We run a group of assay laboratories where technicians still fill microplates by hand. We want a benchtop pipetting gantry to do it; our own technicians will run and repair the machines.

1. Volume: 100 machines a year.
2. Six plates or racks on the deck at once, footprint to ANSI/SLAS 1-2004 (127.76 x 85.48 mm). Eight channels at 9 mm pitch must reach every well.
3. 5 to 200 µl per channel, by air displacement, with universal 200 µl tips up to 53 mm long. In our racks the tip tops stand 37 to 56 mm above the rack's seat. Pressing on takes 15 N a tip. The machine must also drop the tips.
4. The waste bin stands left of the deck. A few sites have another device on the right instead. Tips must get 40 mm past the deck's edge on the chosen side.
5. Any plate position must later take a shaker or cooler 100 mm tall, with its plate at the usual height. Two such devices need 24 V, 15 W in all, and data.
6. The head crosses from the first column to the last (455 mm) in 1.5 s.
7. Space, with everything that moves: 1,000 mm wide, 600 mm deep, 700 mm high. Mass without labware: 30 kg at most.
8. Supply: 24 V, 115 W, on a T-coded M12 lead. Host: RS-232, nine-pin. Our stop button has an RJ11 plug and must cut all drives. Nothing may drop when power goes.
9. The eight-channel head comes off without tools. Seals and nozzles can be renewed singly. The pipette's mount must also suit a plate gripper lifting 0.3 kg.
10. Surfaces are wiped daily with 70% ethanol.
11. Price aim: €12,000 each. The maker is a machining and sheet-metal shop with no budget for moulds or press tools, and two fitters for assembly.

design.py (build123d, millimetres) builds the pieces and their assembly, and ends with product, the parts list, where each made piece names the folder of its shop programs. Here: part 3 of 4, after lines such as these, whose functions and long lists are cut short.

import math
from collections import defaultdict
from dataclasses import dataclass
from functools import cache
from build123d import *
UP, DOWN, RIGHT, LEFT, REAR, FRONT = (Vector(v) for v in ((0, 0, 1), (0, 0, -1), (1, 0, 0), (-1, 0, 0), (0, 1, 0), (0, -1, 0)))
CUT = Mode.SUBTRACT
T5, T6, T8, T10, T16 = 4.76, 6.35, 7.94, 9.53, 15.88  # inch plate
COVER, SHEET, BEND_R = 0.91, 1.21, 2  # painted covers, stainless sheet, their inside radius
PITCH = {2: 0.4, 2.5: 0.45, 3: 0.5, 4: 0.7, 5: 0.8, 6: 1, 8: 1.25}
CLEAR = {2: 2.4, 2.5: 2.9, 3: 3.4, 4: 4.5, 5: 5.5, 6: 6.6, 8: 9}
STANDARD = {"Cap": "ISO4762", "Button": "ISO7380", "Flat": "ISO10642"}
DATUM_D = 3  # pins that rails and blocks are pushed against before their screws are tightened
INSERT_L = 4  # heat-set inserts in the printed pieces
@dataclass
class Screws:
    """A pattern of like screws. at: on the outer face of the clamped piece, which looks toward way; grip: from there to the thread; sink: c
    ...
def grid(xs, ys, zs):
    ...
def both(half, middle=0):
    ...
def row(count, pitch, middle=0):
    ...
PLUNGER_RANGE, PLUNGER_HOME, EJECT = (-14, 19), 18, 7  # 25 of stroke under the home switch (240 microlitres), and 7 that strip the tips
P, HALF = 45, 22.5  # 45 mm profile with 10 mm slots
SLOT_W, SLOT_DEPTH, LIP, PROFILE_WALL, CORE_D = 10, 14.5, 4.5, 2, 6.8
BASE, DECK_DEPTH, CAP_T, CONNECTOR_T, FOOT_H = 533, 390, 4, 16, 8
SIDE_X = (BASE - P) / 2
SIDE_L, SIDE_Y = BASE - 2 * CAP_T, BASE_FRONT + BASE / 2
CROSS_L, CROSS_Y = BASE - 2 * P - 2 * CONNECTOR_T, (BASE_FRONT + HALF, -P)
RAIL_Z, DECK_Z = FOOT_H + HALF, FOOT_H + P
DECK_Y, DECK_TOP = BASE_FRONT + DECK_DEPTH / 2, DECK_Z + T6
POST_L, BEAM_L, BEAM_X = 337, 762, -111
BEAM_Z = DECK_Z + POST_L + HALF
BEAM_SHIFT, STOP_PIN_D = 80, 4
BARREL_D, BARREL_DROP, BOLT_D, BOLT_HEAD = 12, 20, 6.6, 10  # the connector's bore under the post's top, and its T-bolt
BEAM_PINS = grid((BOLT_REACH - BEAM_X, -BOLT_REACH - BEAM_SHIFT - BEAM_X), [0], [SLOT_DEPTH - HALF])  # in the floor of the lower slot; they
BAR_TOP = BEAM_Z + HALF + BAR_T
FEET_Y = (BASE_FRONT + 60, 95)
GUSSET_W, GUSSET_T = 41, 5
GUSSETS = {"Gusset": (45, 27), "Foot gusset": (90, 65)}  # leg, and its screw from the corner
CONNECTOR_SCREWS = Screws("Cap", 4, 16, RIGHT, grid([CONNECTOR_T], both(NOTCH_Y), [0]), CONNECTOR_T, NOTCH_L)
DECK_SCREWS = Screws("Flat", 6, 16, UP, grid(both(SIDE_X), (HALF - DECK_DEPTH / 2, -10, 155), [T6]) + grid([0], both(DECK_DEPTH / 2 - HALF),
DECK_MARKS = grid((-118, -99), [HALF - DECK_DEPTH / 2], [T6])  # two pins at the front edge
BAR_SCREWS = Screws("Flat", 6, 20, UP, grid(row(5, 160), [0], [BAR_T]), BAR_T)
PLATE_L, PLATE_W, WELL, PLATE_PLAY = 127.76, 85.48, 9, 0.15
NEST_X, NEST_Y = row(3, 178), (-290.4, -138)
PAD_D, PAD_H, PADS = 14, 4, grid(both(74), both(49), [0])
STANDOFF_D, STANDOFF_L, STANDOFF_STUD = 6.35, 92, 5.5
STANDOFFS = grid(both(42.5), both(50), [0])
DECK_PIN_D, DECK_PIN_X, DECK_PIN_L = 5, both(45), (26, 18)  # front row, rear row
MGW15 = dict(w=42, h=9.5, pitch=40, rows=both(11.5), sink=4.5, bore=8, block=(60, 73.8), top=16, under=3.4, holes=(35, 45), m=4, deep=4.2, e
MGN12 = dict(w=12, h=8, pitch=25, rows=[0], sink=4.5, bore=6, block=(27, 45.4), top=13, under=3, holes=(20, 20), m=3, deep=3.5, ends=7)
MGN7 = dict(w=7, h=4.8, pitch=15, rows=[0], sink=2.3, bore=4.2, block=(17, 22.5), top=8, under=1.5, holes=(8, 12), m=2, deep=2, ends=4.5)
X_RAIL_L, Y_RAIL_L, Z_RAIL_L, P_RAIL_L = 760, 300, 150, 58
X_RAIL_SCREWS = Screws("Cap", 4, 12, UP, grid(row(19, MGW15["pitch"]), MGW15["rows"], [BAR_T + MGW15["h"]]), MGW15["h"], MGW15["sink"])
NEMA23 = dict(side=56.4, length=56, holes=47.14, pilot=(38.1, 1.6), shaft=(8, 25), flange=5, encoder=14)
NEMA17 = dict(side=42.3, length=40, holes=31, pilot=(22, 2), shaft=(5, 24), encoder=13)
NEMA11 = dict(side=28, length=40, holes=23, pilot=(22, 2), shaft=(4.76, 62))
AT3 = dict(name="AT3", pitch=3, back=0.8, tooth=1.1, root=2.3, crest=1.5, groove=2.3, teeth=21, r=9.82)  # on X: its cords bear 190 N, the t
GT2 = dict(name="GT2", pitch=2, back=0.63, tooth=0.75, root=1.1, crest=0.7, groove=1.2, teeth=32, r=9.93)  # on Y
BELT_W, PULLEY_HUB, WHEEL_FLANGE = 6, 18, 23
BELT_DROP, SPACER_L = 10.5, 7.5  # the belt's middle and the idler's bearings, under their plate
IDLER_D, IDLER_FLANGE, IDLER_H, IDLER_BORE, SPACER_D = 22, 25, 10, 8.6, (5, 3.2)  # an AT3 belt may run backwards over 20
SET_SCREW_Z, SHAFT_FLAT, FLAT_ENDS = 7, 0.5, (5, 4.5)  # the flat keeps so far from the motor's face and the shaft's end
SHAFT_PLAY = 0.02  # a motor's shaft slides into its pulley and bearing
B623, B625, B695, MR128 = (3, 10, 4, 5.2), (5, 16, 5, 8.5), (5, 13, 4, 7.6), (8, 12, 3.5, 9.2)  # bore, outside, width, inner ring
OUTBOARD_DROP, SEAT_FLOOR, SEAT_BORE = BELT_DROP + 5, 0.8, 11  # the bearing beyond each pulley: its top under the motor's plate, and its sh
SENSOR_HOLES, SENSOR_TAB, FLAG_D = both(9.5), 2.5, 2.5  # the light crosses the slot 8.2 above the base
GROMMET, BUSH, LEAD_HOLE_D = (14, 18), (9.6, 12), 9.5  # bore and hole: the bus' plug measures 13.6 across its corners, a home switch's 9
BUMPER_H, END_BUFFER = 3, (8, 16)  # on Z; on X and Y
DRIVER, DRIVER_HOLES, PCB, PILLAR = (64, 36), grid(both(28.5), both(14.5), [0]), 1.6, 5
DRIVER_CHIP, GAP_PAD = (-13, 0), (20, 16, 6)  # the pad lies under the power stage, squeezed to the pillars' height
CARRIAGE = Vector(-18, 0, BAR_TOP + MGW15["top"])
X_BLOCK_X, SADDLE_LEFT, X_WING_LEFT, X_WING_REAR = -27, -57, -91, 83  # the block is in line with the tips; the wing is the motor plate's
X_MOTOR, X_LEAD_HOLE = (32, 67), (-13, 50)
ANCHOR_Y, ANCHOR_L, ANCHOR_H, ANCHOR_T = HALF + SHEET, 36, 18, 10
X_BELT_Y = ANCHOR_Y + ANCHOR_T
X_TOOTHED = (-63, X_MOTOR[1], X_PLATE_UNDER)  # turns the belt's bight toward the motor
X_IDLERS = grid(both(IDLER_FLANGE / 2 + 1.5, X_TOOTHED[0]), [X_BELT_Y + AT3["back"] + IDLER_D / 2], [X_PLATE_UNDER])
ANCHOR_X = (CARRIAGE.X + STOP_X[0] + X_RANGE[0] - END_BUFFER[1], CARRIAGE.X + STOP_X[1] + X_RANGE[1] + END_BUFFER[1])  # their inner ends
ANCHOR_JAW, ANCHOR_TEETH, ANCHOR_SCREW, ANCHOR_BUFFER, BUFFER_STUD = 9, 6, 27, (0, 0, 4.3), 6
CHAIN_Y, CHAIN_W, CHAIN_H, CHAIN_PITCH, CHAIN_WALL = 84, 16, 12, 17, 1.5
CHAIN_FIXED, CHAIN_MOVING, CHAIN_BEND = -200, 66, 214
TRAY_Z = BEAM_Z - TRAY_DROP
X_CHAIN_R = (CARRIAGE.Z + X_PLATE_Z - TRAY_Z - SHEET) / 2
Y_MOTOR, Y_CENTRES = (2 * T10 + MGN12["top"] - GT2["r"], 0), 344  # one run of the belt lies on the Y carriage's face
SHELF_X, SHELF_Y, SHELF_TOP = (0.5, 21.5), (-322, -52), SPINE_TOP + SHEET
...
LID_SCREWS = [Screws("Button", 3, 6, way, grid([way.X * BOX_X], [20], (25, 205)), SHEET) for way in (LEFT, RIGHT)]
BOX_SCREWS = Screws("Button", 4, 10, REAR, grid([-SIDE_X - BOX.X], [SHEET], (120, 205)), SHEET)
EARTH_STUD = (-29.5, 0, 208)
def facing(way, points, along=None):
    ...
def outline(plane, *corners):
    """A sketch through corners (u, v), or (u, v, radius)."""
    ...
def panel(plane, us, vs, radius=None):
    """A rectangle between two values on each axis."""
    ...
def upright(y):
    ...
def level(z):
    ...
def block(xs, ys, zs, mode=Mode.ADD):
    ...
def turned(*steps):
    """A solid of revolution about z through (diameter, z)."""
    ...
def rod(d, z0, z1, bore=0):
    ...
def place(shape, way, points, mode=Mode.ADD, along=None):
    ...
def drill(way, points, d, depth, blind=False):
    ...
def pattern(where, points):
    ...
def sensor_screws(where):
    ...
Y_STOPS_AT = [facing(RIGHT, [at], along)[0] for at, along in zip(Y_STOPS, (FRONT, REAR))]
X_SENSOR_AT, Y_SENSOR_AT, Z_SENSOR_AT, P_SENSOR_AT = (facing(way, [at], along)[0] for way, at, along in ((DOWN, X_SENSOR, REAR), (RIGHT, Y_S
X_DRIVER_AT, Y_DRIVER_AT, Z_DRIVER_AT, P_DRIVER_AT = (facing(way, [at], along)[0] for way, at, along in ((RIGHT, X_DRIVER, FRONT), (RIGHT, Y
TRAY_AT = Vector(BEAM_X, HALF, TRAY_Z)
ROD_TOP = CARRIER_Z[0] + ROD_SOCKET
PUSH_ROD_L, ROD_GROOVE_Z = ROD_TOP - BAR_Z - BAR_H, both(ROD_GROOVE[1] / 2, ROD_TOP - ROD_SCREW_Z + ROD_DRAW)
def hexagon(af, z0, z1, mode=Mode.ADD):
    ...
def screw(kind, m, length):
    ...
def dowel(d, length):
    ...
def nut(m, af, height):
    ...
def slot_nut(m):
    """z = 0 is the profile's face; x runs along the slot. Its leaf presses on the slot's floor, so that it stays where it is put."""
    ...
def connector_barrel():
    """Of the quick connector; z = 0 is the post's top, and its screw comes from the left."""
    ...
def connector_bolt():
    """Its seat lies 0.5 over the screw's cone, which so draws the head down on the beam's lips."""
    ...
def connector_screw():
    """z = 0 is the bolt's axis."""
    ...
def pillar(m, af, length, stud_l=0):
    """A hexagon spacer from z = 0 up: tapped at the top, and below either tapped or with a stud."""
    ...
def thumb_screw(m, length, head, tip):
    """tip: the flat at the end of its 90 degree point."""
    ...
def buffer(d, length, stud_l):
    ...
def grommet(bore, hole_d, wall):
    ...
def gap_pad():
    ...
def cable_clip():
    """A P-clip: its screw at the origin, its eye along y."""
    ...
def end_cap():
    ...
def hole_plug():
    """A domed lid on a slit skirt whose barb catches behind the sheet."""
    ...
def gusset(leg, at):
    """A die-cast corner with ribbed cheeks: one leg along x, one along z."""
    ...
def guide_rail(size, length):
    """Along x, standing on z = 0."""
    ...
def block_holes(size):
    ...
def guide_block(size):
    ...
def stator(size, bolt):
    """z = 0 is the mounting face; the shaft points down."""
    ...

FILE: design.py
def rotor(size, flat=True):
    d, length = size["shaft"]
    ground = d - SHAFT_PLAY * flat
    with BuildPart() as part:
        add(turned((0, -length), (d - 0.6, -length), (ground, 0.3 - length), (ground, size["length"] - 4.05), (0, size["length"] - 4.05)))
        if flat:
            block(both(d), (-d, SHAFT_FLAT - d / 2), (FLAT_ENDS[1] - length, -FLAT_ENDS[0]), CUT)
    return part.part


def toothed_wheel(belt, bore, *hub):
    """With flanges; z = 0 is the belt's middle."""
    d = 2 * belt["r"]
    add(turned((bore, -4.5), (WHEEL_FLANGE, -4.5), (WHEEL_FLANGE, -3.5), (d, -3.5), (d, 3.5), (WHEEL_FLANGE, 3.5), (WHEEL_FLANGE, 5), *hub))
    with PolarLocations(belt["r"] - belt["tooth"] + belt["groove"] / 2, belt["teeth"]):
        Cylinder(belt["groove"] / 2, 7, mode=CUT)


def pulley(belt, bore):
    with BuildPart() as part:
        toothed_wheel(belt, bore, (PULLEY_HUB, 5), (PULLEY_HUB, 10), (bore, 10))
        drill(FRONT, [(0, -PULLEY_HUB / 2, SET_SCREW_Z)], 3, PULLEY_HUB / 2)
    return part.part


def toothed_idler(belt):
    bore, seat = B623[3] + 0.2, BELT_DROP - SPACER_L
    with BuildPart() as part:
        toothed_wheel(belt, bore, (IDLER_BORE, 5), (IDLER_BORE, seat), (bore, seat))
    return part.part


def coupling():
    d, length = COUPLING
    with BuildPart() as part:
        add(turned((SCREW_PEG[0], 0), (d, 0), (d, length), (5, length), (5, SCREW_PEG[1] + 0.5), (SCREW_PEG[0], SCREW_PEG[1] + 0.5)))
        drill(FRONT, grid([0], [-d / 2], (5, length - 5)), 3, d / 2)
    return part.part


def belt_run(belt, count):
    """A straight length of count teeth along x; the land is at y = 0 and the teeth point to -y."""
    half, root, crest = count * belt["pitch"] / 2, belt["root"] / 2, belt["crest"] / 2
    teeth = [(x + dx, y) for x in row(count, belt["pitch"]) for dx, y in ((-root, 0), (-crest, -belt["tooth"]), (crest, -belt["tooth"]), (root, 0))]
    return outline(Plane.XY, (-half, 0), *teeth, (half, 0), (half, belt["back"]), (-half, belt["back"]))


def x_belt():
    with BuildPart() as part:
        extrude(level(-BELT_W / 2) * belt_run(AT3, round((ANCHOR_X[1] - ANCHOR_X[0] + 2 * ANCHOR_JAW) / AT3["pitch"]) + ANCHOR_TEETH), BELT_W, dir=UP)
    return part.part


def x_belt_loop():
    """The X belt is one length. Its bight runs round the left idler and the toothed one, out to the pulley at the origin and back round the right idler.
    It travels with the carriage, so it is drawn apart from the straight run"""
    r, out, on_back, on_land = AT3["r"], AT3["r"] + AT3["back"], IDLER_D / 2, IDLER_D / 2 + AT3["back"]
    left, right, toothed = (Vector(at[:2]) - Vector(X_MOTOR) for at in (*X_IDLERS, X_TOOTHED))
    meet, leave = (span.normalized().rotate(Axis.Z, side * math.degrees(math.acos((r + on_land) / span.length))) for span, side in ((left - toothed, -1), (right, 1)))  # toward where it meets the toothed idler and leaves the pulley
    with BuildPart() as part:
        with BuildSketch(level(-BELT_W / 2)):
            with BuildLine():
                for on_teeth, on_idler in ((r, on_land), (out, on_back)):
                    ThreePointArc(left + FRONT * on_idler, left + RIGHT * on_idler, left - meet * on_idler)
                    Line(left - meet * on_idler, toothed + meet * on_teeth)
                    ThreePointArc(toothed + meet * on_teeth, toothed + LEFT * on_teeth, toothed + REAR * on_teeth)
                    Line(toothed + REAR * on_teeth, REAR * on_teeth)
                    ThreePointArc(REAR * on_teeth, RIGHT * on_teeth, leave * on_teeth)
                    Line(leave * on_teeth, right - leave * on_idler)
                    ThreePointArc(right - leave * on_idler, right + LEFT * on_idler, right + FRONT * on_idler)
                for idler in (left, right):
                    Line(idler + FRONT * on_back, idler + FRONT * on_land)
            make_face()
            with Locations(left + FRONT * on_back, right + FRONT * on_back):
                Rectangle(3, 3, mode=CUT)
            add(panel(Plane.XY, (left.X, 2 * out), (left.Y - on_back, 2 * out)), mode=Mode.INTERSECT)
        extrude(amount=BELT_W)
    return part.part


def y_belt():
    """The closed belt, from the pulley at the origin forward to the idler."""
    with BuildPart() as part:
        with BuildSketch(level(-BELT_W / 2)):
            with Locations((0, -Y_CENTRES / 2)):
                SlotCenterToCenter(Y_CENTRES, 2 * (GT2["r"] + GT2["back"]), rotation=90)
                SlotCenterToCenter(Y_CENTRES, 2 * GT2["r"], rotation=90, mode=CUT)
            for side in (1, -1):
                add(Pos(side * GT2["r"], -Y_CENTRES / 2) * Rot(0, 0, -90 * side) * belt_run(GT2, Y_CENTRES // GT2["pitch"] - 6))
        extrude(amount=BELT_W)
    return part.part


def cable_chain(lower, upper, r):
    """Links of 17 pitch: a lower run along x, a bend, and an upper run back to the carriage; z = 0 is its underside at the fixed end."""
    h, w = CHAIN_H / 2, CHAIN_W / 2
    links = [Pos(5 + k * CHAIN_PITCH, 0, h) for k in range(int(lower / CHAIN_PITCH) + 1)]
    links += [Pos(lower, 0, h + r) * Rot(0, -angle, 0) * Pos(0, 0, -r) for angle in (40, 90, 140)]
    links += [Pos(lower - upper + 5 + k * CHAIN_PITCH, 0, h + 2 * r) for k in range(int(upper / CHAIN_PITCH) + 1)]
    with BuildPart() as part:
        with BuildSketch(upright(-w)):
            with Locations((0, h + r)):
                SlotCenterToCenter(2 * lower, 2 * (r + h))
                SlotCenterToCenter(2 * lower, 2 * (r - h), mode=CUT)
            add(outline(Plane.XY, (0, -1), (lower + 50, -1), (lower + 50, 60), (lower - upper, 60), (lower - upper, h + r), (0, h + r)), mode=Mode.INTERSECT)
        extrude(amount=CHAIN_W, dir=REAR)
        block((-1, lower + 50), both(w - CHAIN_WALL), (-1, 60), CUT)
        ends = (links[0], links[-int(upper / CHAIN_PITCH) - 1])
        with Locations(*[link * Pos(0, 0, z) for link in links for z in both(h - CHAIN_WALL / 2) if z < 0 or link not in ends]):
            Box(8, CHAIN_W - 1, CHAIN_WALL)  # cross bars
        with Locations(*[link * Pos(CHAIN_PITCH / 2, 0, z) for link in links[:-1] for z in both(h)]):
            Box(3, CHAIN_W, 3, rotation=(0, 45, 0), mode=CUT)  # the gaps between links
        place(rod(4, 0, 0.4), REAR, [(link * Pos(0, w, 0)).position for link in links])
        drill(UP, [(link * Pos(0, 0, CHAIN_WALL - h)).position for link in ends], CLEAR[3], CHAIN_WALL)
    return part.part


def home_switch():
    with BuildPart() as part:
        extrude(panel(Plane.XY, both(12.25), both(3.15), 2), SENSOR_TAB, dir=UP)
        block(both(6.2), both(3.15), (0, 10.8))
        block(both(1.55), both(4), (3.5, 11), CUT)
        drill(UP, grid(SENSOR_HOLES, [0], [SENSOR_TAB]), 3.2, SENSOR_TAB)
    return part.part


def lead_screw():
    """Tr8 x 2; its end is turned to a journal, an M5 thread and a peg with a flat. z as in the Z unit."""
    peg, top = SCREW_PEG[0], COUPLING_Z + SCREW_PEG[1]
    with BuildPart() as part:
        add(turned((0, SCREW_END), (7, SCREW_END), (8, SCREW_END + 0.5), (8, BEARING_Z), (5, BEARING_Z), (5, COUPLING_Z), (peg, COUPLING_Z), (peg, top - 0.4), (peg - 0.8, top), (0, top)))
        block(both(3), (-3, SHAFT_FLAT - peg / 2), (COUPLING_Z + 2, top), CUT)
    return part.part


def lead_nut():
    with BuildPart() as part:
        add(turned((8.06, -NUT_BODY[1]), (NUT_BODY[0], -NUT_BODY[1]), (NUT_BODY[0], 0), (NUT_FLANGE[0], 0), (NUT_FLANGE[0], NUT_FLANGE[1]), (8.06, NUT_FLANGE[1])))
        drill(UP, grid([0], both(8), [NUT_FLANGE[1]]), CLEAR[3], NUT_FLANGE[1])
    return part.part


def plunger_nut():
    """In two halves, keyed together. The spring between them presses the upper half up and the lower half, which is screwed into the carrier, down."""
    coils = [(d, 2 + k + z) for k in range(5) for d, z in ((7.5, 0), (7.5, 0.3), (9.5, 0.3), (9.5, 1))]
    with BuildPart() as part:
        hexagon(9, 0, 2)
        add(turned((0, -11), (8, -11), (8, 2), *coils, (10, 7), (10, 10), (0, 10)))
        add(rod(NEMA11["shaft"][0] + 0.06, -11, 10), mode=CUT)
    return part.part


def ejector_bolt():
    d, length = EJECTOR_SHOULDER
    with BuildPart() as part:
        add(turned((0, -3.8), (2, -3.8), (2, 0), (d, 0), (d, length), (5, length), (5, length + EJECTOR_HEAD), (0, length + EJECTOR_HEAD)))
        hexagon(2, length + 0.6, length + EJECTOR_HEAD, CUT)
    return part.part


def snap_in(cut, bezel, depth):
    """A panel part's bezel, body and two barbs; z = 0 is the panel's face."""
    w, h = cut[0] / 2 - 0.1, cut[1] / 2 - 0.1
    extrude(panel(Plane.XY, both(bezel[0] / 2), both(bezel[1] / 2), 1), 2, dir=UP)
    extrude(panel(Plane.XY, both(w), both(h), 0.6), depth, dir=DOWN)
    for side in (1, -1):
        extrude(outline(upright(-3), (side * w, -SHEET), (side * (w + 0.5), -SHEET), (side * w, -6)), 6, dir=REAR)
        block((side * (w - 1.8), side * (w - 0.9)), both(h + 1), (-depth + 2, 0), CUT)


def rocker_switch():
    with BuildPart() as part:
        snap_in(ROCKER_CUT, (22, 15.5), 16)
        extrude(outline(upright(-5), (-8, 2), (8, 2), (8, 5), (0, 3), (-8, 2.6)), 10, dir=REAR)
    return part.part


def modular_jack():
    lip, catch = JACK_CATCH
    with BuildPart() as part:
        snap_in(JACK_CUT, (23, 19), 22)
        block(JACK_X, both(JACK_W / 2), (-JACK_DEPTH, 2), CUT)
        block((lip, 0), both(2.1), (catch, 2), CUT)
        block((lip - 0.7, 0), both(2.1), (-JACK_DEPTH, catch), CUT)
    return part.part


def bridging_plug():
    """Closes the stop loop where no stop button is plugged in"""
    (lip, catch), side = JACK_CATCH, JACK_X[0] + 0.1
    with BuildPart() as part:
        block((side, JACK_X[1] - 0.1), both(JACK_W / 2 - 0.1), (-JACK_DEPTH, 5))
        extrude(outline(upright(0), (side, -JACK_DEPTH), (lip - 0.5, catch), (lip + 0.1, catch), (lip + 0.1, 5), (lip + 0.7, 5), (lip + 0.7, catch - 1), (side, 3 - JACK_DEPTH)), 1.6, both=True)
    return part.part


def d_socket():
    with BuildPart() as part:
        extrude(panel(level(-SHEET), both(15.4), both(6.25), 1), 3, dir=DOWN)
        extrude(panel(level(-SHEET), both(9.5), both(5.3), 2), 10, dir=DOWN)
        extrude(outline(level(-SHEET), (-6.8, -3.9, 2), (6.8, -3.9, 2), (8.2, 3.9, 2), (-8.2, 3.9, 2)), 6.2, dir=UP)
        drill(UP, grid(row(5, 2.77), [1.42], [6.2 - SHEET]) + grid(row(4, 2.77), [-1.42], [6.2 - SHEET]), 1.1, 4)
        drill(UP, grid(DSUB_POSTS, [0], [-SHEET]), 3, 3)
    return part.part


def round_socket():
    with BuildPart() as part:
        hexagon(17, 0, 3.5)
        add(turned((0, -12), (12, -12), (12, 0), (14.5, 1), (14.5, 13), (12, 13), (12, 4), (8.2, 4), (8.2, 12), (0, 12)))
        drill(UP, grid(both(1.8), both(1.8), [12]), 1.2, 6)
        block(both(0.8), (-4.2, -3.1), (4, 12), CUT)  # keyway
    return part.part


def power_inlet():
    """Pins and a T key: the supply's lead ends in a socket, which fits nowhere else."""
    with BuildPart() as part:
        add(turned((0, -12), (12, -12), (12, 13), (8.4, 13), (8.4, 4), (0, 4)))
        hexagon(17, 0, 3.5)
        place(rod(1.5, 0, 7), UP, grid(both(2), both(2), [4]))
        block(both(0.6), (2.4, 4.4), (4, 12))
    return part.part


def head_plug():
    """Angled; z = 0 is the case's face, and the cable leaves along x."""
    out, down = PLUG_ELBOW
    with BuildPart() as part:
        add(turned((8, 4.5), (10, 4.5), (10, out + 5), (0, out + 5), (0, 9), (8, 9)))
        place(rod(8, 0, down), RIGHT, [(0, 0, out)])
    return part.part


def labware(*tiers):
    """A skirt to the microplate footprint and the tiers on it: (length, width, top)."""
    z = 0
    for length, width, top in tiers:
        extrude(panel(level(z), both(length / 2), both(width / 2), 2), top - z, dir=UP)
        z = top


def wells(z, columns=12):
    return grid(row(12, WELL)[:columns], CHANNELS, [z])


def microplate():
    with BuildPart() as part:
        labware((PLATE_L, PLATE_W, 2.5), (124, 82, 16))
        place(rod(6.9, -12, 0), UP, wells(16), CUT)
    return part.part


def pcr_plate():
    with BuildPart() as part:
        labware((PLATE_L, PLATE_W, 2.5), (123, 81, 16))
        place(turned((0, 0), (5.6, 0), (2.5, -14.5), (0, -14.5)), UP, wells(16), CUT)
        for x in both(27):
            block(both(1.6, x), (-41, -37), (9, 12.5), CUT)
    return part.part


def reservoir():
    with BuildPart() as part:
        labware((PLATE_L, PLATE_W, 2.5), (125, 83, 44))
        for x in row(6, 2 * WELL):
            extrude(outline(upright(-37), (x - 8.4, 44), (x - 8.4, 6), (x, 3), (x + 8.4, 6), (x + 8.4, 44)), 74, dir=REAR, mode=CUT)
        block(both(62.5 - 1.5), both(40), (0, 2), CUT)
    return part.part


def deep_well_plate():
    with BuildPart() as part:
        labware((PLATE_L, PLATE_W, 2.5), (124, 82, 43))
        with Locations(*wells(43)):
            Box(8.2, 8.2, 80, mode=CUT)
    return part.part


RACKS = {"Tall": ((PLATE_L, PLATE_W, 21), (123, 81, 34), (118, 78, 40)), "Low": ((PLATE_L, PLATE_W, 21), (122, 80, 30))}
RACKED = {"Tall": (16, TIP_L, 11), "Low": (7, 31, 12)}  # how far the tips stand out, their length, full columns


def tip_rack(kind):
    top = RACKS[kind][-1][2]
    with BuildPart() as part:
        labware(*RACKS[kind])
        block(both(57), both(37), (0, top - 2), CUT)
        block(both(62), both(41), (0, 19), CUT)
        place(rod(5.4, -2, 0), UP, wells(top), CUT)
    return part.part


def racked_tips(kind):
    """Tips on their refill wafer, which lies on the rack at z = 0."""
    out, length, columns = RACKED[kind]
    with BuildPart() as part:
        block((-54, row(12, WELL)[columns - 1] + 4.5), both(36), (0, 0.6))
        place(turned((0, out - length), (1, out - length), (5, 0), (6.4, 0.3), (7, out), (0, out)), UP, wells(0, columns))
        place(turned((0, 0), (TIP_MOUTH, 0), (TAPER[1], -TIP_SEAT), (3.4, -9), (0, -9)), UP, wells(out, columns), CUT)
    return part.part


def tip():
    """z = 0 is its mouth."""
    return turned((TIP_MOUTH, 0), (7, 0), (6.2, -18), (5.2, -18), (1, -TIP_L), (0.5, -TIP_L), (4.4, -18), (TAPER[1], -TIP_SEAT))


# ================================================================ order of assembly
PLACES, SHAPES, PIECES, BODIES, JOINS, ORDER = defaultdict(list), {}, {}, defaultdict(list), [], []
BENCH = dict(frame=Location(), body="frame", steps=ORDER)
ALU, PROFILE, STAINLESS = "aluminium 6061-T6", "aluminium 6063-T6", "stainless steel 303"
BRIGHT, ANODISED, BLACK, WHITE = "aluminium", "#1c1c1e anodised", "#1c1c1e paint", "#eceff1 paint"


def made(material, finish, *names, **more):
    for name in names:
        folder = name.lower().replace(" ", "_")
        SHAPES[name], PIECES[name] = globals()["make_" + folder](), dict(folder=folder, material=material, finish=finish, **more)


def buy(name, shape, bought, **more):
    SHAPES[name], PIECES[name] = shape, dict(bought=bought, **more)


def thread(m, start, end, male=False, pitch=None):
    return {"male": male, "d": m, "pitch": pitch or PITCH[m], "from": list(Vector(start)), "to": list(Vector(end))}


def work_on(frame, body):
    BENCH.update(frame=frame, body=body)


def copy(name, *places, body=None):
    """Copies of a piece, placed in the frame that is being worked on."""
    names = []
    for where in places or [Location()]:
        PLACES[name].append(BENCH["frame"] * (where if isinstance(where, Location) else Pos(where)))
        names.append(f"{name}-{len(PLACES[name])}")
    BODIES[body or BENCH["body"]] += names
    return names


def put(names, way=None, travel=60, **how):
    """One step of the order; way is where the pieces come from."""
    turn = Location((0, 0, 0), BENCH["frame"].orientation)
    if way is not None:
        how.update({"from": [round(v, 6) for v in (turn * Pos(way)).position], "travel": travel})
    BENCH["steps"].append({"put": names, **how})
    return names


def fit(name, way=None, *places, travel=60, body=None, **how):
    return put(copy(name, *places, body=body), way, travel, **how)


def join(names, other, how):
    JOINS.extend([name, other, how] for name in names)


def begin(group):
    """What follows is built aside, until finish() brings it in."""
    steps = []
    BENCH["steps"].append({"group": group, "steps": steps})
    BENCH.setdefault("open", []).append((group, BENCH["steps"]))
    BENCH["steps"] = steps


def finish(way, travel=80, **how):
    group, BENCH["steps"] = BENCH["open"].pop()
    put(["@" + group], way, travel, **how)


def drive_in(screws, where=Location(), travel=None, **how):
    if screws.name not in PIECES:
        buy(screws.name, screw(screws.kind, screws.m, screws.length), f"{STANDARD[screws.kind]} M{screws.m:g}x{screws.length:g}", finish="stainless steel")
    places = [where * p for p in facing(screws.way, screws.below(screws.sink))]
    return fit(screws.name, Plane(places[0]).z_dir, *places, travel=travel or screws.length + screws.sink + 40, **how)


def slide_in(along, travel, *patterns, bolts=()):
    """Slot nuts for patterns of screws, and T-bolts, slid in from the profile's end."""
    names = list(bolts)
    for screws, where in patterns:
        way = Plane(where * facing(screws.way, [(0, 0, 0)])[0]).z_dir
        names += copy(f"Slot nut M{screws.m}", *facing(way, pattern(where, screws.below(screws.grip)), along))
    put(names, along, travel)


def pin(d, length, way, points, depth, into):
    """Dowels pressed depth into a face that looks toward way."""
    name = f"Dowel {d}x{length}"
    if name not in PIECES:
        buy(name, dowel(d, length), f"ISO2338 {d}x{length}", finish="stainless steel")
    names = fit(name, way, *facing(way, [Vector(p) - way * depth for p in points]), travel=depth + 30)
    join(names, into, "press")
    return names


def only(screws, test):
    return Screws(screws.kind, screws.m, screws.length, screws.way, [p for p in screws.at if test(Vector(p))], screws.grip, screws.sink)

def list_pieces():
    made(PROFILE, BRIGHT, "Side rail", "Cross rail", "Post", "Beam")
    made(ALU, BLACK, "Deck")
    made(ALU, ANODISED, "Connector", "Nest foot", "Pipette body", "Plunger motor plate", "Front plate", "Rear plate", "Head yoke", "Head latch")
    made(ALU, ANODISED, "Nest top", threads=[thread(4, p, Vector(p) + UP * (STANDOFF_STUD + 1)) for p in STANDOFFS])
    made(ALU, BRIGHT, "Rail bar", "Belt anchor", "Saddle", "Hanger", "X motor plate", "X stop", "Riser", "Spine", "Y motor plate", "Y idler plate", "Idler", "Y carriage", "Z back plate",
         "X bearing bridge", "Y bearing bracket", "Y stop", "Z foot", "Bearing housing", "Z motor plate", "Z slide", "Mounting block", "Head adapter", "Cylinder block")
    made(ALU, BRIGHT, "Plunger bar", threads=[thread(3, (0, 0, BAR_Z + BAR_H), (0, 0, BAR_Z))])
    made(STAINLESS, "stainless steel", "Large locator", "Small locator", "Idler post", "Spacer", "Thrust collar", "Plunger")
    made(STAINLESS, "stainless steel", "Standoff", threads=[thread(4, (0, 0, STANDOFF_L + 1.3), (0, 0, STANDOFF_L + STANDOFF_STUD), True)])
    made(STAINLESS, "stainless steel", "Push rod", threads=[thread(3, (0, 0, PUSH_ROD_L + ROD_RELIEF), (0, 0, PUSH_ROD_L + ROD_STUD), True)])
    made("stainless steel 304", "stainless steel", "Tray", "Box", "Box lid", "Home flag", "Idler guard", "Belt keeper", "Chain shelf", "Bearing retainer", "Seal plate", "Plunger keeper", "Ejector spring")
    made("steel DC01", WHITE, "Arm cover", "Arm nose", "Left skirt", "Right skirt", "Z cover", "Z rear cover")
    made(ALU, "#4a4c50 anodised", "Nut carrier")
    made("acetal (POM)", "white plastic", "Cylinder", "Seal gland")
    made("PA12", "#1c1c1e plastic", "Ejector collar", "Head guard", "Driver case")
    made("PA12", "#d9d9d4 plastic", "Sleeve", "Left sleeve", "Motor cap")
    made("FR4", "green plastic", "Axis driver", "Interface board")
    steel, black = dict(material="steel", finish="steel"), dict(material="PA6", finish="#1c1c1e plastic")
    for m in (4, 6):
        buy(f"Slot nut M{m}", slot_nut(m), f"T-slot nut M{m} with leaf spring, for 10 mm slot", material="steel", finish="zinc steel", threads=[thread(m, (0, 0, -1), (0, 0, -LIP - 5))])
    zinc = dict(material="steel", finish="zinc steel")
    buy("Connector barrel", connector_barrel(), "quick connector barrel 12, for 45 profile", **zinc, threads=[thread(8, (LIP - HALF, 0, -BARREL_DROP), (-CORE_D / 2, 0, -BARREL_DROP))])
    buy("Connector bolt", connector_bolt(), "quick connector T-bolt, for 10 mm slot", **zinc)
    buy("Connector screw", connector_screw(), "set screw ISO 4027 M8 x 16, cone point", **zinc, threads=[thread(8, (0, 0, 4.8), (0, 0, 17.55), True)])
    buy("End cap", end_cap(), "end cap for 45 x 45 profile", **black)
    for name, (leg, at) in GUSSETS.items():
        buy(name, gusset(leg, at), f"die-cast corner bracket {leg} x {leg} for 45 profile", material="aluminium A380", finish=BLACK)
    buy("Foot", turned((0, 0), (28, 0), (30, 1), (30, FOOT_H), (6, FOOT_H), (6, FOOT_H + 11), (0, FOOT_H + 11)), "levelling foot 30 x 8, stud M6", **black, threads=[thread(6, (0, 0, FOOT_H), (0, 0, FOOT_H + 11), True)])
    buy("Nest pad", turned((0, 0), (PAD_D - 2, 0), (PAD_D, 1), (PAD_D, PAD_H), (3, PAD_H), (3, PAD_H + T6), (0, PAD_H + T6)), "levelling pad 14 x 4, stud M3", material="steel", finish="blackened steel", threads=[thread(3, (0, 0, PAD_H), (0, 0, PAD_H + T6), True)])
    for name, size, length, kind in (("X", MGW15, X_RAIL_L, "MGW15H"), ("Y", MGN12, Y_RAIL_L, "MGN12H"), ("Z", MGN12, Z_RAIL_L, "MGN12H"), ("Plunger", MGN7, P_RAIL_L, "MGN7C")):
        bought = f"stainless linear ball guide {kind} x {length}"
        buy(name + " rail", guide_rail(size, length), bought, **steel)
        buy(name + " block", guide_block(size), bought, material="steel", finish="blackened steel", threads=[thread(size["m"], p, Vector(p) + DOWN * (size["deep"] + 0.8)) for p in block_holes(size)])
    holes17, holes11 = ([thread(m, p, Vector(p) + UP * deep) for p in grid(both(size["holes"] / 2), both(size["holes"] / 2), [0])] for size, m, deep in ((NEMA17, 3, 5), (NEMA11, 2.5, 4)))
    for name, size, bolt, grams, bought, more in (("X", NEMA23, (5, NEMA23["flange"]), 700, "stepper motor NEMA 23, 1.1 N m, 1.5 A, 8 mm shaft, with 1000-line encoder", {}),
                                                  ("Axis", NEMA17, (3, 5), 310, "stepper motor NEMA 17, 0.45 N m, 1.5 A, with 1000-line encoder", dict(threads=holes17)),
                                                  ("Plunger", NEMA11, (2.5, 4), 140, "stepper motor NEMA 11, 0.67 A, with lead screw 4.76 x 1 and anti-backlash nut, 25 N preload", dict(threads=holes11))):
        buy(name + " stator", stator(size, bolt), bought, material="steel", finish="blackened steel", grams=grams, **more)
        buy(name + " rotor", rotor(size, name != "Plunger"), bought, **steel)
    buy("Plunger nut", plunger_nut(), bought, material="acetal (POM)", finish="white plastic", threads=[thread(8, (0, 0, 0), (0, 0, -11), True)])
    buy("Lead screw", lead_screw(), "lead screw Tr8 x 2, machined end, with anti-backlash nut", material="stainless steel 303", finish="stainless steel", threads=[thread(5, (0, 0, BEARING_TOP + 0.5), (0, 0, COUPLING_Z), True)])
    buy("Lock nut", nut(5, 8, 4.7) + turned((5, 4.7), (7.5, 4.7), (6.4, 6.2), (5, 6.2)), "ISO7040 M5")
    buy("Lead nut", lead_nut(), PIECES["Lead screw"]["bought"], material="acetal (POM)", finish="black plastic")
    buy("Coupling", coupling(), "helical beam coupling 4 x 5, 14 x 22, 0.5 N m", material="aluminium", finish=BRIGHT, threads=[thread(3, (0, -COUPLING[0] / 2, z), (0, -bore / 2, z)) for z, bore in ((5, SCREW_PEG[0]), (COUPLING[1] - 5, 5))])
    for name, size, bore in (("X pulley", AT3, NEMA23["shaft"][0]), ("Y pulley", GT2, NEMA17["shaft"][0])):
        buy(name, pulley(size, bore), f"timing pulley {size['name']}, {size['teeth']} teeth, bore {bore}", material="aluminium", finish=BRIGHT, threads=[thread(3, (0, -PULLEY_HUB / 2, SET_SCREW_Z), (0, -bore / 2, SET_SCREW_Z))])
    for name, size in (("X toothed idler", AT3), ("Toothed idler", GT2)):
        bought = f"toothed idler {size['name']}, {size['teeth']} teeth, on two ball bearings, bore 3"
        buy(name, toothed_idler(size), bought, material="aluminium", finish=BRIGHT)
        buy(name + " core", rod(B623[3], 0, 2 * B623[2], B623[0]), bought, **steel)
    buy("Set screw", turned((0, 0), (3, 0), (3, -3.64), (2.3, -4), (0, -4)), "ISO4026 M3x4")
    belt = dict(material="TPU", finish="#e9e2bd plastic")
    buy("X belt", x_belt(), "open timing belt AT3 x 6, polyurethane, steel cords, 190 N working tension", **belt)
    buy("X belt loop", x_belt_loop(), PIECES["X belt"]["bought"], **belt)
    buy("Y belt", y_belt(), f"closed timing belt GT2 x 6, aramid cords, {2 * Y_CENTRES + GT2['teeth'] * GT2['pitch']} long", **belt)
    for name, (bore, outside, width, inner) in (("623", B623), ("625", B625), ("695", B695), ("MR128", MR128)):
        bought, more = ("BEARING " + name, {}) if name.isdigit() else (f"miniature ball bearing {name}, {bore} x {outside} x {width}", steel)
        buy(f"Bearing {name} inner", rod(inner, 0, width, bore), bought, **more)
        buy(f"Bearing {name} outer", rod(outside, 0, width, inner + 0.6), bought, **more)
    for name, lower, upper, r in (("Cable chain", CHAIN_BEND - CHAIN_FIXED, CHAIN_BEND - CARRIAGE.X - CHAIN_MOVING, X_CHAIN_R), ("Y cable chain", Y_CHAIN_FIXED - Y_CHAIN_BEND, Z_UNIT.Y + Y_CHAIN_MOVING - Y_CHAIN_BEND, Y_CHAIN_R)):
        links = round((lower + upper + math.pi * r) / CHAIN_PITCH)
        buy(name, cable_chain(lower, upper, r), f"cable chain 9 x 13, pitch 17, R18, {links} links, end links with strain relief", flexible=True, **black)
    buy("Gap pad", gap_pad(), "self-adhesive thermal gap pad {} x {} x {}, 6 W/mK".format(*GAP_PAD), material="silicone", finish="grey rubber")
    buy("Home switch", home_switch(), "slotted optical switch 5 V, 3.1 gap, with leads", material="PC", finish="black plastic")
    buy("Bumper", turned((0, 0), (6, 0), (5, -BUMPER_H), (0, -BUMPER_H)), "FOOT 6x3")
    buy("End buffer", buffer(*END_BUFFER, BUFFER_STUD), "polyurethane buffer {} x {}, 90 Shore A, on an M4 stud".format(*END_BUFFER), material="TPU", finish="black rubber",
        threads=[thread(4, (0, 0, 0), (0, 0, -BUFFER_STUD), True)])  # on X, 0.58 J and the motor's push squeeze it by 4.2, with 490 N
    buy("Grommet", grommet(*GROMMET, SHEET), "cable grommet 14 x 18", material="rubber", finish="black rubber")
    buy("Head socket", turned((0, -10), (8, -10), (8, -5), (11, -5), (11, -CASE_WALL), (8, -CASE_WALL), (8, 9), (0, 9)), "M8 panel connector, 4 pins, 4 A, rear mounting, with leads", material="brass", finish="chrome", threads=[thread(8, (0, 0, 0), (0, 0, 9), True, 1)])
    buy("Head socket nut", nut(8, 13, 4), "ISO4035 M8x1")
    buy("Head plug", head_plug(), "M8 angled cable socket, 4 poles, moulded on its lead", **black, threads=[thread(8, (0, 0, 4.5), (0, 0, 9), pitch=1)])
    buy("Cable clip", cable_clip(), "P-clip for 4.5 cable, M3", **black)
    bore, d = BUSH
    buy("Cable bush", turned((bore, 1), (d + 2, 1), (d + 2, 0), (d + 0.3, 0), (d + 0.3, -8), (d - 0.6, -9), (bore, -9)), "push-in cable grommet 9.6 x 12", material="rubber", finish="black rubber")
    buy("Hole plug", hole_plug(), "hole plug 26", material="PA6", finish="#eceff1 plastic")
    for name, m, af, length, stud_l in (("Board pillar", 2.5, 4.5, PILLAR, 4), ("Tie pillar", 2.5, 4, TIE_L, 6), ("Lid pillar", 3, 5.5, MAIN_PILLAR, 0), ("Jack post", 3, 4.8, 5, 4.2)):
        ends = [thread(m, (0, 0, length), (0, 0, length - min(length - 0.5, 9))), thread(m, (0, 0, 0), (0, 0, -stud_l or 9), bool(stud_l))]
        buy(name, pillar(m, af, length, stud_l), f"hexagon spacer M{m:g} x {length}", material="stainless steel 303", finish="stainless steel", threads=ends)
    for name, size, point in ((f"Thumb screw M3x{THUMB_L}", dict(m=3, length=THUMB_L, head=8, tip=2.4), "flat"), ("Rod thumb screw", ROD_SCREW, "cone"), ("Latch thumb screw", LATCH_SCREW, "cone")):
        m, length = size["m"], size["length"]
        buy(name, thumb_screw(**size), f"knurled thumb screw M{m} x {length}, {point} point", material="stainless steel 303", finish="stainless steel", threads=[thread(m, (0, 0, 0), (0, 0, (m - size["tip"]) / 2 - length), True)])
    buy("Rod bush", rod(ROD_BUSH[0], 0, ROD_BUSH[1], bore=ROD_D + 0.05), "polymer plain bearing 4 x 5.5 x 6", material="acetal (POM)", finish="grey plastic")
    buy("Ejector bolt", ejector_bolt(), "shoulder screw 3 x 25, M2", material="stainless steel 303", finish="stainless steel", threads=[thread(2, (0, 0, 0), (0, 0, -3.8), True)])
    buy("Plunger seal", Part() + Torus((PLUNGER_D + SEAL_CORD) / 2, SEAL_CORD / 2), f"ORING {PLUNGER_D}x{SEAL_CORD}", material="rubber FKM")
    buy("Wave spring", rod(WAVE_D[0], 0, WAVE_H + WAVE_BITE, bore=WAVE_D[1]), "crest-to-crest wave spring for bore 6 and shaft 4, 1.5 free, 6 N at 0.6",
        material="stainless spring steel 301", finish="stainless steel", flexible=True)
    buy("Clinch nut", turned((3, -0.9), (4.2, -0.9), (4.2, 0), (6.3, 0), (6.3, 1.5), (3, 1.5)), "CLINCH M3", material="stainless steel 420", finish="stainless steel")  # hardened, the type for stainless sheet
    for m in (2, 2.5):
        buy(f"Insert M{m:g}", rod(m + 1, -INSERT_L, 0, bore=m), f"INSERT M{m:g}x{INSERT_L}")
    buy("Earth stud", rod(3, 0, 10), "STUD M3x10", material="stainless steel 420", finish="stainless steel")  # hardened, the type for stainless sheet
    buy("Earth nut", nut(3, 5.5, 2.4), "ISO4032 M3")
    buy("Socket nut", nut(12, 18, 6), "ISO4035 M12x1")
    for name, shape, bought in (("Power inlet", power_inlet(), "M12 panel inlet, T-coded, 4 pins, 24 V 12 A"), ("Round socket", round_socket(), "M12 panel socket, A-coded, 4 poles, 24 V 4 A")):
        buy(name, shape, bought, material="brass", finish="chrome", threads=[thread(12, (0, 0, 0), (0, 0, -12), True, 1)])
    buy("Serial socket", d_socket(), "D-sub DE-9 panel socket", material="steel", finish="zinc steel", threads=[thread(3, (x, 0, -SHEET), (x, 0, -SHEET - 3)) for x in DSUB_POSTS])
    buy("Rocker switch", rocker_switch(), "snap-in rocker switch 24 V 10 A", material="PA6", finish="#0d7a52 plastic")
    buy("Stop jack", modular_jack(), "snap-in modular jack RJ11", **black)
    buy("Bridging plug", bridging_plug(), "RJ11 loop-back plug", material="PC", finish="black plastic")
    lab = dict(material="PP", prop=True)
    buy("Microplate", microplate(), "96-well microplate", finish="#cfd2d4 plastic", **lab)
    buy("PCR plate", pcr_plate(), "96-well skirted PCR plate", finish="#e2202c plastic", **lab)
    buy("Reservoir", reservoir(), "six-trough reagent reservoir", finish="#d3d9d8 plastic", **lab)
    buy("Deep-well plate", deep_well_plate(), "96 deep-well plate", finish="#d5dae2 plastic", **lab)
    for kind, colour, tips in (("Tall", "#e35c12", "#c9b5b3"), ("Low", "#33383f", "#8a939e")):
        buy(kind + " rack", tip_rack(kind), kind.lower() + " tip rack, 96 places", finish=colour + " plastic", **lab)
        buy(kind + " tips", racked_tips(kind), f"refill of {kind.lower()} pipette tips", finish=tips + " plastic", **lab)
    buy("Tip", tip(), "pipette tip 200 microlitres", material="PP", finish="#c4c7ca plastic")


DECK_AT, BAR_AT = Pos(0, DECK_Y, DECK_Z), Pos(BEAM_X, 0, BEAM_Z + HALF)
ANCHORS = [facing(REAR, [(x, ANCHOR_Y, BEAM_Z)], along)[0] for x, along in zip(ANCHOR_X, (LEFT, RIGHT))]
ANCHOR_SCREWS = [Screws("Cap", 6, 20, REAR, [(ANCHOR_X[k] + s * ANCHOR_SCREW, X_BELT_Y + k * SHEET, BEAM_Z)], X_BELT_Y + k * SHEET - HALF) for k, s in enumerate((-1, 1))]


def build_frame():
    here = Location()
    corner = {name: [Screws("Cap", 6, 16, UP, [(at, 0, GUSSET_T)], GUSSET_T), Screws("Cap", 6, 16, RIGHT, [(GUSSET_T, 0, at)], GUSSET_T)] for name, (_, at) in GUSSETS.items()}
    uppers = [facing(DOWN, [(s * (SIDE_X - HALF), 0, BEAM_Z - HALF)], LEFT * s)[0] for s in (-1, 1)]
    lowers = [facing(UP, [(s * SIDE_X, HALF, DECK_Z)], REAR)[0] for s in (-1, 1)]
    tops = [Pos(s * SIDE_X, 0, BEAM_Z - HALF) * Rot(0, 0, 90 + 90 * s) for s in (-1, 1)]
    connectors = [[Pos(s * (SIDE_X - HALF), y, RAIL_Z) * Rot(0, 0, 90 + 90 * s) for y in CROSS_Y] for s in (-1, 1)]

    def brace(name, places, way):
        fit(name, way, *places, travel=100)
        for where in places:
            for screws in corner[name]:
                drive_in(screws, where)

    for k, s in enumerate((-1, 1)):
        feet = Screws("Cap", 6, 0, DOWN, grid([s * SIDE_X], FEET_Y, [FOOT_H]), 0)
        rail = fit("Side rail", UP if k else None, (s * SIDE_X, SIDE_Y, RAIL_Z))[0]
        slide_in(FRONT, BASE, (only(DECK_SCREWS, lambda p: p.X * s > 0), DECK_AT), (corner["Foot gusset"][0], lowers[k]), (feet, here), *[(CONNECTOR_SCREWS, c) for c in connectors[k]])
        fit("Connector", LEFT * s, *connectors[k])
        for c in connectors[k]:
            drive_in(CONNECTOR_SCREWS, c)
        fit("Foot", DOWN, *grid([s * SIDE_X], FEET_Y, [0]))
        for way in (FRONT, REAR):
            join(fit("End cap", way, *facing(way, [Vector(s * SIDE_X, SIDE_Y, RAIL_Z) + way * (SIDE_L / 2)], RIGHT)), rail, "press")
    for k, y in enumerate(CROSS_Y):
        begin(f"cross rail {k + 1}")
        fit("Cross rail", None, (0, y, RAIL_Z))
        slide_in(RIGHT, CROSS_L, (only(DECK_SCREWS, lambda p: not p.X and (p.Y > 0) == k), DECK_AT))
        finish(UP)
    for k, s in enumerate((-1, 1)):
        drive_in(Screws("Cap", 8, 65, RIGHT * s, grid([s * BASE / 2], CROSS_Y, [RAIL_Z]), P + CONNECTOR_T, SLOT_DEPTH))
        begin(f"post {k + 1}")
        fit("Post", None, tops[k] * Pos(0, 0, -POST_L / 2))
        slide_in(UP, POST_L, (corner["Gusset"][1], uppers[k]), (corner["Foot gusset"][1], lowers[k]), *[(BOX_SCREWS, Pos(BOX))] * (s < 0))
        fit("Connector barrel", RIGHT * s, tops[k], travel=40)
        finish(UP)
    brace("Foot gusset", lowers, REAR)  # these square the posts, and keep them from turning with their screws
    drive_in(Screws("Cap", 8, 50, DOWN, grid(both(SIDE_X), [0], [FOOT_H]), P, SLOT_DEPTH))
    begin("deck")
    deck = fit("Deck", None, DECK_AT)[0]
    for y, length in zip(NEST_Y, DECK_PIN_L):
        pin(DECK_PIN_D, length, UP, [(x + dx, y, DECK_TOP) for x in NEST_X for dx in DECK_PIN_X], 6, deck)
    pin(4, 6, UP, pattern(DECK_AT, DECK_MARKS), 5.7, deck)
    finish(FRONT, 450)
    drive_in(DECK_SCREWS, DECK_AT)
    begin("beam")
    beam = fit("Beam", None, (BEAM_X, 0, BEAM_Z), body="beam")[0]
    slide_in(RIGHT, BEAM_L, *[(corner["Gusset"][0], g) for g in uppers], bolts=copy("Connector bolt", *tops))
    work_on(here, "beam")
    slide_in(RIGHT, BEAM_L, (BAR_SCREWS, BAR_AT), (TRAY_SCREWS, here), *[(s, here) for s in ANCHOR_SCREWS])
    pin(STOP_PIN_D, 16, DOWN, pattern(Pos(BEAM_X, 0, BEAM_Z), BEAM_PINS), 5, beam)
    for way in (LEFT, RIGHT):
        join(fit("End cap", way, *facing(way, [Vector(BEAM_X, 0, BEAM_Z) + way * (BEAM_L / 2)], REAR)), beam, "press")
    finish(UP)  # set against one of its stop pins before it is clamped
    work_on(here, "frame")
    for top, way in zip(tops, (LEFT, RIGHT)):
        fit("Connector screw", way, *facing(way, [top.position + DOWN * BARREL_DROP]))
    brace("Gusset", uppers, FRONT)
    work_on(here, "beam")
    fit("Rail bar", UP, BAR_AT)
    drive_in(BAR_SCREWS, BAR_AT)
    fit("X rail", UP, (BEAM_X, 0, BAR_TOP))
    drive_in(X_RAIL_SCREWS, BAR_AT)
    fit("X block", RIGHT, (CARRIAGE.X + X_BLOCK_X, 0, BAR_TOP), travel=400, body="X carriage")
    begin("tray")
    tray = fit("Tray", None, TRAY_AT)[0]
    join(fit("Clinch nut", DOWN, *facing(DOWN, TRAY_CHAIN_SCREWS.below(CHAIN_WALL + SHEET))), tray, "press")
    fit("Grommet", UP, (*TRAY_HOLE, TRAY_Z + SHEET))
    finish(REAR)
    drive_in(TRAY_SCREWS, travel=100)


MAIN_AT = facing(REAR, [(0, BOX_DEPTH - SHEET - MAIN_PILLAR - PCB, MAIN_Z)], LEFT)[0]


def build_box():
    work_on(Pos(BOX), "frame")
    begin("box")
    box = fit("Box")[0]
    for screws in LID_SCREWS:
        join(fit("Clinch nut", -screws.way, *facing(-screws.way, screws.below(2 * SHEET)), travel=45), box, "press")
    join(fit("Earth stud", FRONT, *facing(REAR, [EARTH_STUD])), box, "press")
    fit("Earth nut", REAR, *facing(REAR, [Vector(EARTH_STUD) + REAR * SHEET]))
    finish(REAR)
    drive_in(BOX_SCREWS)
    begin("lid")
    lid = fit("Box lid")[0]
    fit("Power inlet", REAR, *facing(REAR, M12_AT[:1], LEFT))
    fit("Round socket", REAR, *facing(REAR, M12_AT[1:], LEFT))
    fit("Socket nut", FRONT, *facing(FRONT, [Vector(p) + FRONT * SHEET for p in M12_AT], LEFT), travel=70)
    fit("Serial socket", FRONT, *facing(REAR, [DSUB_AT], LEFT), travel=70)
    fit("Jack post", REAR, *facing(REAR, [Vector(DSUB_AT) + RIGHT * x for x in DSUB_POSTS], LEFT))
    join(fit("Rocker switch", REAR, *facing(REAR, [ROCKER_AT], LEFT)) + fit("Stop jack", REAR, *facing(REAR, [JACK_AT], LEFT)), lid, "snap")
    fit("Lid pillar", FRONT, *facing(FRONT, LID_BOARD_SCREWS.below(SHEET), LEFT), travel=70)
    drive_in(LID_BOARD_SCREWS)
    fit("Interface board", FRONT, MAIN_AT)
    drive_in(Screws("Button", 3, 8, DOWN, MAIN_HOLES, PCB), MAIN_AT)
    finish(REAR)
    for screws in LID_SCREWS:
        drive_in(screws)
    join(fit("Bridging plug", REAR, *facing(REAR, [JACK_AT], LEFT), travel=30), "Stop jack-1", "snap")


def mount_driver(where, sink=None, travel=40):
    """sink: the plate that takes the power stage's heat."""
    way = Plane(where).z_dir
    if sink:
        join(fit("Gap pad", way, where * Pos(DRIVER_CHIP), travel=travel), sink, "glue")
    fit("Board pillar", way, *[where * Pos(p) for p in DRIVER_HOLES], travel=travel)
    fit("Axis driver", way, where * Pos(0, 0, PILLAR), travel=travel)
    drive_in(Screws("Button", 2.5, 5, UP, [(x, y, PILLAR + PCB) for x, y, _ in DRIVER_HOLES], PCB), where)


def mount_switch(where, travel=45):
    fit("Home switch", Plane(where).z_dir, where, travel=travel)
    drive_in(sensor_screws(where))


def mount_idler(at, body, toothed=None):
    """An idler on two bearings, a post and a screw with threadlocker, under the plate at at. toothed: the name of a bought one."""
    at, width = Vector(at), B623[2]
    bottom = at + DOWN * (SPACER_L + 2 * width)
    begin(body)
    if toothed:
        put(copy(toothed, at + DOWN * BELT_DROP, body=body) + copy(toothed + " core", bottom))
    else:
        idler = fit("Idler", None, at + DOWN * BELT_DROP, body=body)[0]
        for where in (bottom + UP * width, bottom):
            rings = put(copy("Bearing 623 outer", where, body=body) + copy("Bearing 623 inner", where), DOWN, 20)
            join(rings[:1], idler, "press")
    fit("Idler post", UP, *facing(DOWN, [at]), travel=20)
    finish(DOWN, 30)
    drive_in(Screws("Cap", 3, 20, DOWN, [bottom], SPACER_L + 2 * width))


def mount_outboard(name, bearing, size, at, shaft, body, screws, **way):
    """The bearing beyond a pulley, under the plate at at: pressed into its holder, and slid onto the shaft with retaining compound, so that it neither creeps nor loads the motor endwise."""
    where = Vector(at) + DOWN * (OUTBOARD_DROP + size[2])
    begin(name)
    holder = fit(name)[0]
    outer, inner = put(copy(f"Bearing {bearing} outer", where) + copy(f"Bearing {bearing} inner", where, body=body), UP, 30)
    join([outer], holder, "press")
    finish(**way)
    join([inner], shaft, "glue")
    drive_in(screws, travel=35)


def set_screw(at, shaft, body, way=FRONT):
    """On the shaft's flat, with threadlocker."""
    fit("Set screw", way, *facing(way, [Vector(at) + way * (shaft / 2 - SHAFT_FLAT + 4)]), travel=70, body=body)


def build_head():
    """The eight channels, which come off the pipette as one."""
    begin("head")
    cylinders, floor = fit("Cylinder block")[0], BLOCK_TOP - SEAL_SEAT[1]
    pin(DATUM_D, HEAD_PIN_L, UP, [(*p, BLOCK_TOP) for p in HEAD_PINS], HEAD_PIN_DEPTH, cylinders)
    for name, z in (("Cylinder", BLOCK_TOP), ("Plunger seal", floor + SEAL_CORD / 2), ("Seal gland", floor + SEAL_ROOM), ("Wave spring", BLOCK_TOP - WAVE_H - WAVE_BITE)):
        fit(name, UP, *grid([0], CHANNELS, [z]))
    fit("Seal plate", UP)
    drive_in(SEAL_SCREWS)
    begin("collar")
    collar = fit("Ejector collar", body="ejector")[0]
    join(fit("Insert M2", UP, *[(*e, BLOCK_BOTTOM) for e in EJECTORS], body="ejector"), collar, "press")
    finish(DOWN)
    fit("Ejector spring", UP, *[(*e, BLOCK_TOP - SPRING_SEAT) for e in EJECTORS])
    fit("Spacer", UP, *[(*e, SPRING_TOP) for e in EJECTORS], body="ejector")
    fit("Ejector bolt", UP, *[(*e, BLOCK_BOTTOM) for e in EJECTORS], body="ejector")  # these and the push rod with threadlocker
    fit("Tie pillar", UP, *TIES)
    begin("plungers")
    fit("Plunger keeper", body="plunger")
    for name, z in (("Wave spring", KEEPER_Z + SHEET), ("Plunger", BAR_Z - PLUNGER_L)):
        fit(name, UP, *grid([0], CHANNELS, [z]), body="plunger")
    fit("Plunger bar", UP, body="plunger")
    drive_in(KEEPER_SCREWS, body="plunger")
    fit("Push rod", UP, *facing(DOWN, [(0, 0, ROD_TOP)]), body="plunger")
    finish(UP)
    begin("yoke")
    yoke = fit("Head yoke")[0]
    for way, z in ((DOWN, YOKE_Z[0]), (UP, BODY_BOTTOM - ROD_BUSH[1])):
        join(fit("Rod bush", way, (0, 0, z), travel=20), yoke, "press")
    finish(UP, 110)
    drive_in(TIE_SCREWS)
    fit("Sleeve", RIGHT)
    fit("Left sleeve", LEFT)
    for screws in SLEEVE_SCREWS:
        drive_in(screws)
    fit("Head guard", REAR)
    drive_in(GUARD_SCREWS)
    finish(DOWN, 90)

def build_pipette():
    frame = Pos(CARRIAGE + Z_UNIT + HEAD)
    work_on(frame, "Z slide")
    begin("pipette")
    body = fit("Pipette body")[0]
    pin(3, 12, DOWN, [ON_ROD + p for p in NECK_DOWELS], 6, body)
    pin(3, 10, UP, P_PLATE_DOWELS, 5, body)
    pin(4, 10, RIGHT, [Vector(HEAD_DOWEL) - HEAD], 4.3, body)
    pin(DATUM_D, 8, REAR, P_RAIL_PINS, BODY_Y[1] - CAVITY_REAR + 1.2, body)
    rail = facing(FRONT, [(0, CAVITY_REAR, P_RAIL_Z)], UP)[0]
    slider = put(copy("Plunger rail", rail) + copy("Plunger block", rail * Pos(P_BLOCK_Z - P_RAIL_Z, 0, 0), body="plunger"), FRONT)[1]
    for end in PLUNGER_RANGE:  # with the block run to the rail's other end
        drive_in(only(P_RAIL_SCREWS, lambda p: (p.Z - P_RAIL_Z) * end < 0), aside={slider: [0, 0, end]})
    mount_switch(P_SENSOR_AT)
    fit("Nut carrier", FRONT, body="plunger")
    drive_in(CARRIER_SCREWS, body="plunger")
    begin("plunger motor")
    fit("Plunger motor plate")
    put(copy("Plunger stator") + copy("Plunger rotor", body="plunger screw") + copy("Plunger nut", (0, 0, CARRIER_Z[1]), body="plunger"), UP, 80)
    drive_in(P_MOTOR_SCREWS)
    finish(UP)
    drive_in(P_PLATE_SCREWS)
    fit("Front plate", FRONT)
    fit("Rear plate", REAR)
    for screws in (*FRONT_SCREWS, REAR_SCREWS):
        drive_in(screws)
    mount_driver(P_DRIVER_AT)
    begin("driver case")
    case, panel_at = fit("Driver case")[0], facing(REAR, [CASE_HOLE], DOWN)
    join(fit("Insert M2.5", UP, *CAP_SCREWS.below(CAP_H)), case, "press")
    fit("Head socket", None, *panel_at, path=[[0, -15, 0], [40, 0, 0]])
    fit("Head socket nut", REAR, *panel_at)
    finish(LEFT)
    drive_in(CASE_SCREWS)
    fit("Motor cap", UP)
    drive_in(CAP_SCREWS)
    work_on(frame * Pos(ON_ROD), "Z slide")
    build_head()
    work_on(frame, "Z slide")
    fit("Head latch", RIGHT)
    drive_in(LATCH_SCREWS)
    latch_tip = NECK_X - (LATCH_SEAT - LATCH_SCREW["tip"]) / 2 + LATCH_DRAW
    fit("Latch thumb screw", RIGHT, *facing(RIGHT, [(latch_tip + LATCH_SCREW["length"], *LATCH_THUMB)]))
    rod_tip = ROD_Y - (ROD_GROOVE[0] - ROD_GROOVE[1] + ROD_SCREW["tip"]) / 2 - ROD_DRAW
    fit("Rod thumb screw", FRONT, *facing(FRONT, [(0, rod_tip - ROD_SCREW["length"], ROD_SCREW_Z)]), body="plunger")
    work_on(Pos(CARRIAGE + Z_UNIT), "Z slide")
    fit("Head adapter", RIGHT)
    drive_in(HEAD_SCREWS)
    fit(f"Thumb screw M3x{THUMB_L}", FRONT, *facing(FRONT, [(ADAPTER_X + ADAPTER_T / 2, HEAD_DOWEL[1] - 2 - THUMB_L, HEAD_DOWEL[2])]))
    finish(FRONT, 150)
    drive_in(ADAPTER_SCREWS)
    drive_in(ADAPTER_REAR_SCREWS)
    work_on(frame, "Z slide")
    fit("Head plug", REAR, *panel_at, travel=20)


def build_z_unit():
    work_on(Pos(CARRIAGE + Z_UNIT), "Y carriage")
    begin("Z unit")
    plate = fit("Z back plate")[0]
    join(fit("Cable bush", REAR, *facing(REAR, [Z_LEAD_HOLE])), plate, "press")
    pin(DATUM_D, 10, REAR, Z_RAIL_PINS, 10, plate)
    rail = facing(FRONT, [(0, BACK_Y, Z_RAIL_Z)], UP)[0]
    fit("Z rail", FRONT, rail)
    drive_in(Z_RAIL_SCREWS)
    fit("Z block", DOWN, rail * Pos(SLIDE_MID - Z_RAIL_Z, 0, 0), travel=150, body="Z slide")
    foot = fit("Z foot", DOWN)[0]
    drive_in(Z_FOOT_SCREWS)
    join(fit("Bumper", UP, *facing(DOWN, [(*Z_BUMPER, BACK_Z[0])]), travel=30), foot, "glue")
    work_on(BENCH["frame"], "Z slide")
    begin("slide")
    slide = fit("Z slide")[0]
    pin(FLAG_D, 16, UP, [(0, Z_FLAG_Y, SLIDE_Z[1])], 5, slide)
    pin(4, 12, FRONT, MOUNT_DOWEL, 7, slide)
    put(copy("Lead nut", (0, 0, SLIDE_Z[1] - NUT_SINK)) + copy("Lead screw", body="Z screw"), UP, 130)
    drive_in(NUT_SCREWS)
    finish(FRONT)
    drive_in(SLIDE_SCREWS)
    work_on(BENCH["frame"], "Y carriage")
    begin("housing")
    housing = fit("Bearing housing")[0]
    for k in (0, 1):
        where = (0, 0, BEARING_Z + k * B625[2])
        put(copy("Bearing 625 outer", where) + copy("Bearing 625 inner", where, body="Z screw"), UP, 30)
    fit("Bearing retainer", UP)
    drive_in(RETAINER_SCREWS)
    mount_switch(Z_SENSOR_AT)
    join(fit("Bumper", DOWN, (*Z_BUMPER, HOUSING_Z)), housing, "glue")
    finish(UP, 140)
    drive_in(HOUSING_SCREWS)
    for name, z in (("Thrust collar", BEARING_TOP), ("Lock nut", LOCK_NUT_Z), ("Coupling", COUPLING_Z)):
        fit(name, UP, (0, 0, z), body="Z screw")
    set_screw((0, 0, COUPLING_Z + 5), SCREW_PEG[0], "Z screw")
    begin("Z motor")
    fit("Z motor plate")
    face = (0, 0, Z_PLATE_Z + T6)
    put(copy("Axis stator", face) + copy("Axis rotor", face, body="Z screw"), UP)
    drive_in(Z_MOTOR_SCREWS)
    finish(UP, 110)
    drive_in(Z_PLATE_SCREWS)
    set_screw((0, 0, COUPLING_Z + COUPLING[1] - 5), NEMA17["shaft"][0], "Z screw")
    mount_driver(Z_DRIVER_AT, plate)
    fit("Cable clip", REAR, *facing(REAR, [Z_CLIP], LEFT))
    drive_in(CLIP_SCREW)
    fit("Z rear cover", REAR)
    drive_in(Z_REAR_SCREWS)
    drive_in(Z_LEFT_SCREWS)
    fit("Z cover", FRONT, travel=80)
    drive_in(Z_COVER_SCREWS)
    begin("mount")
    mount = fit("Mounting block", body="Z slide")[0]
    work_on(BENCH["frame"], "Z slide")
    pin(3, 10, FRONT, ADAPTER_DOWELS, 5, mount)
    finish(FRONT)
    for screws in MOUNT_SCREWS:
        drive_in(screws)
    work_on(BENCH["frame"], "Y carriage")
    finish(None, path=[[0, 8, 0], [120, 0, 0]])  # forward onto its dowels
    drive_in(BACK_SCREWS, travel=30)


def fit_y_stops_and_chain():
    work_on(Pos(CARRIAGE), "X carriage")
    for k, where in enumerate(Y_STOPS_AT, 1):
        begin(f"Y stop {k}")
        fit("Y stop", None, where)
        fit("End buffer", -Plane(where).x_dir, where * facing(LEFT, [(0, 0, Y_BUFFER_H)])[0], travel=20)
        finish(RIGHT)
        drive_in(Y_STOP_SCREWS, where)
    begin("shelf")
    shelf = fit("Chain shelf")[0]
    join(fit("Clinch nut", DOWN, *facing(DOWN, SHELF_CHAIN_SCREWS.below(CHAIN_WALL + SHEET))), shelf, "press")
    finish(None, path=[[0, 0, 10], [-60, 0, 0]])
    drive_in(SHELF_SCREWS)
    fit("Y cable chain", None, *facing(UP, [(Y_CHAIN_X, Y_CHAIN_FIXED, SHELF_TOP)], FRONT), in_place="threaded")  # unrolled on the shelf
    drive_in(SHELF_CHAIN_SCREWS)
    work_on(Pos(CARRIAGE + Z_UNIT), "Y carriage")
    drive_in(UNIT_CHAIN_SCREWS)
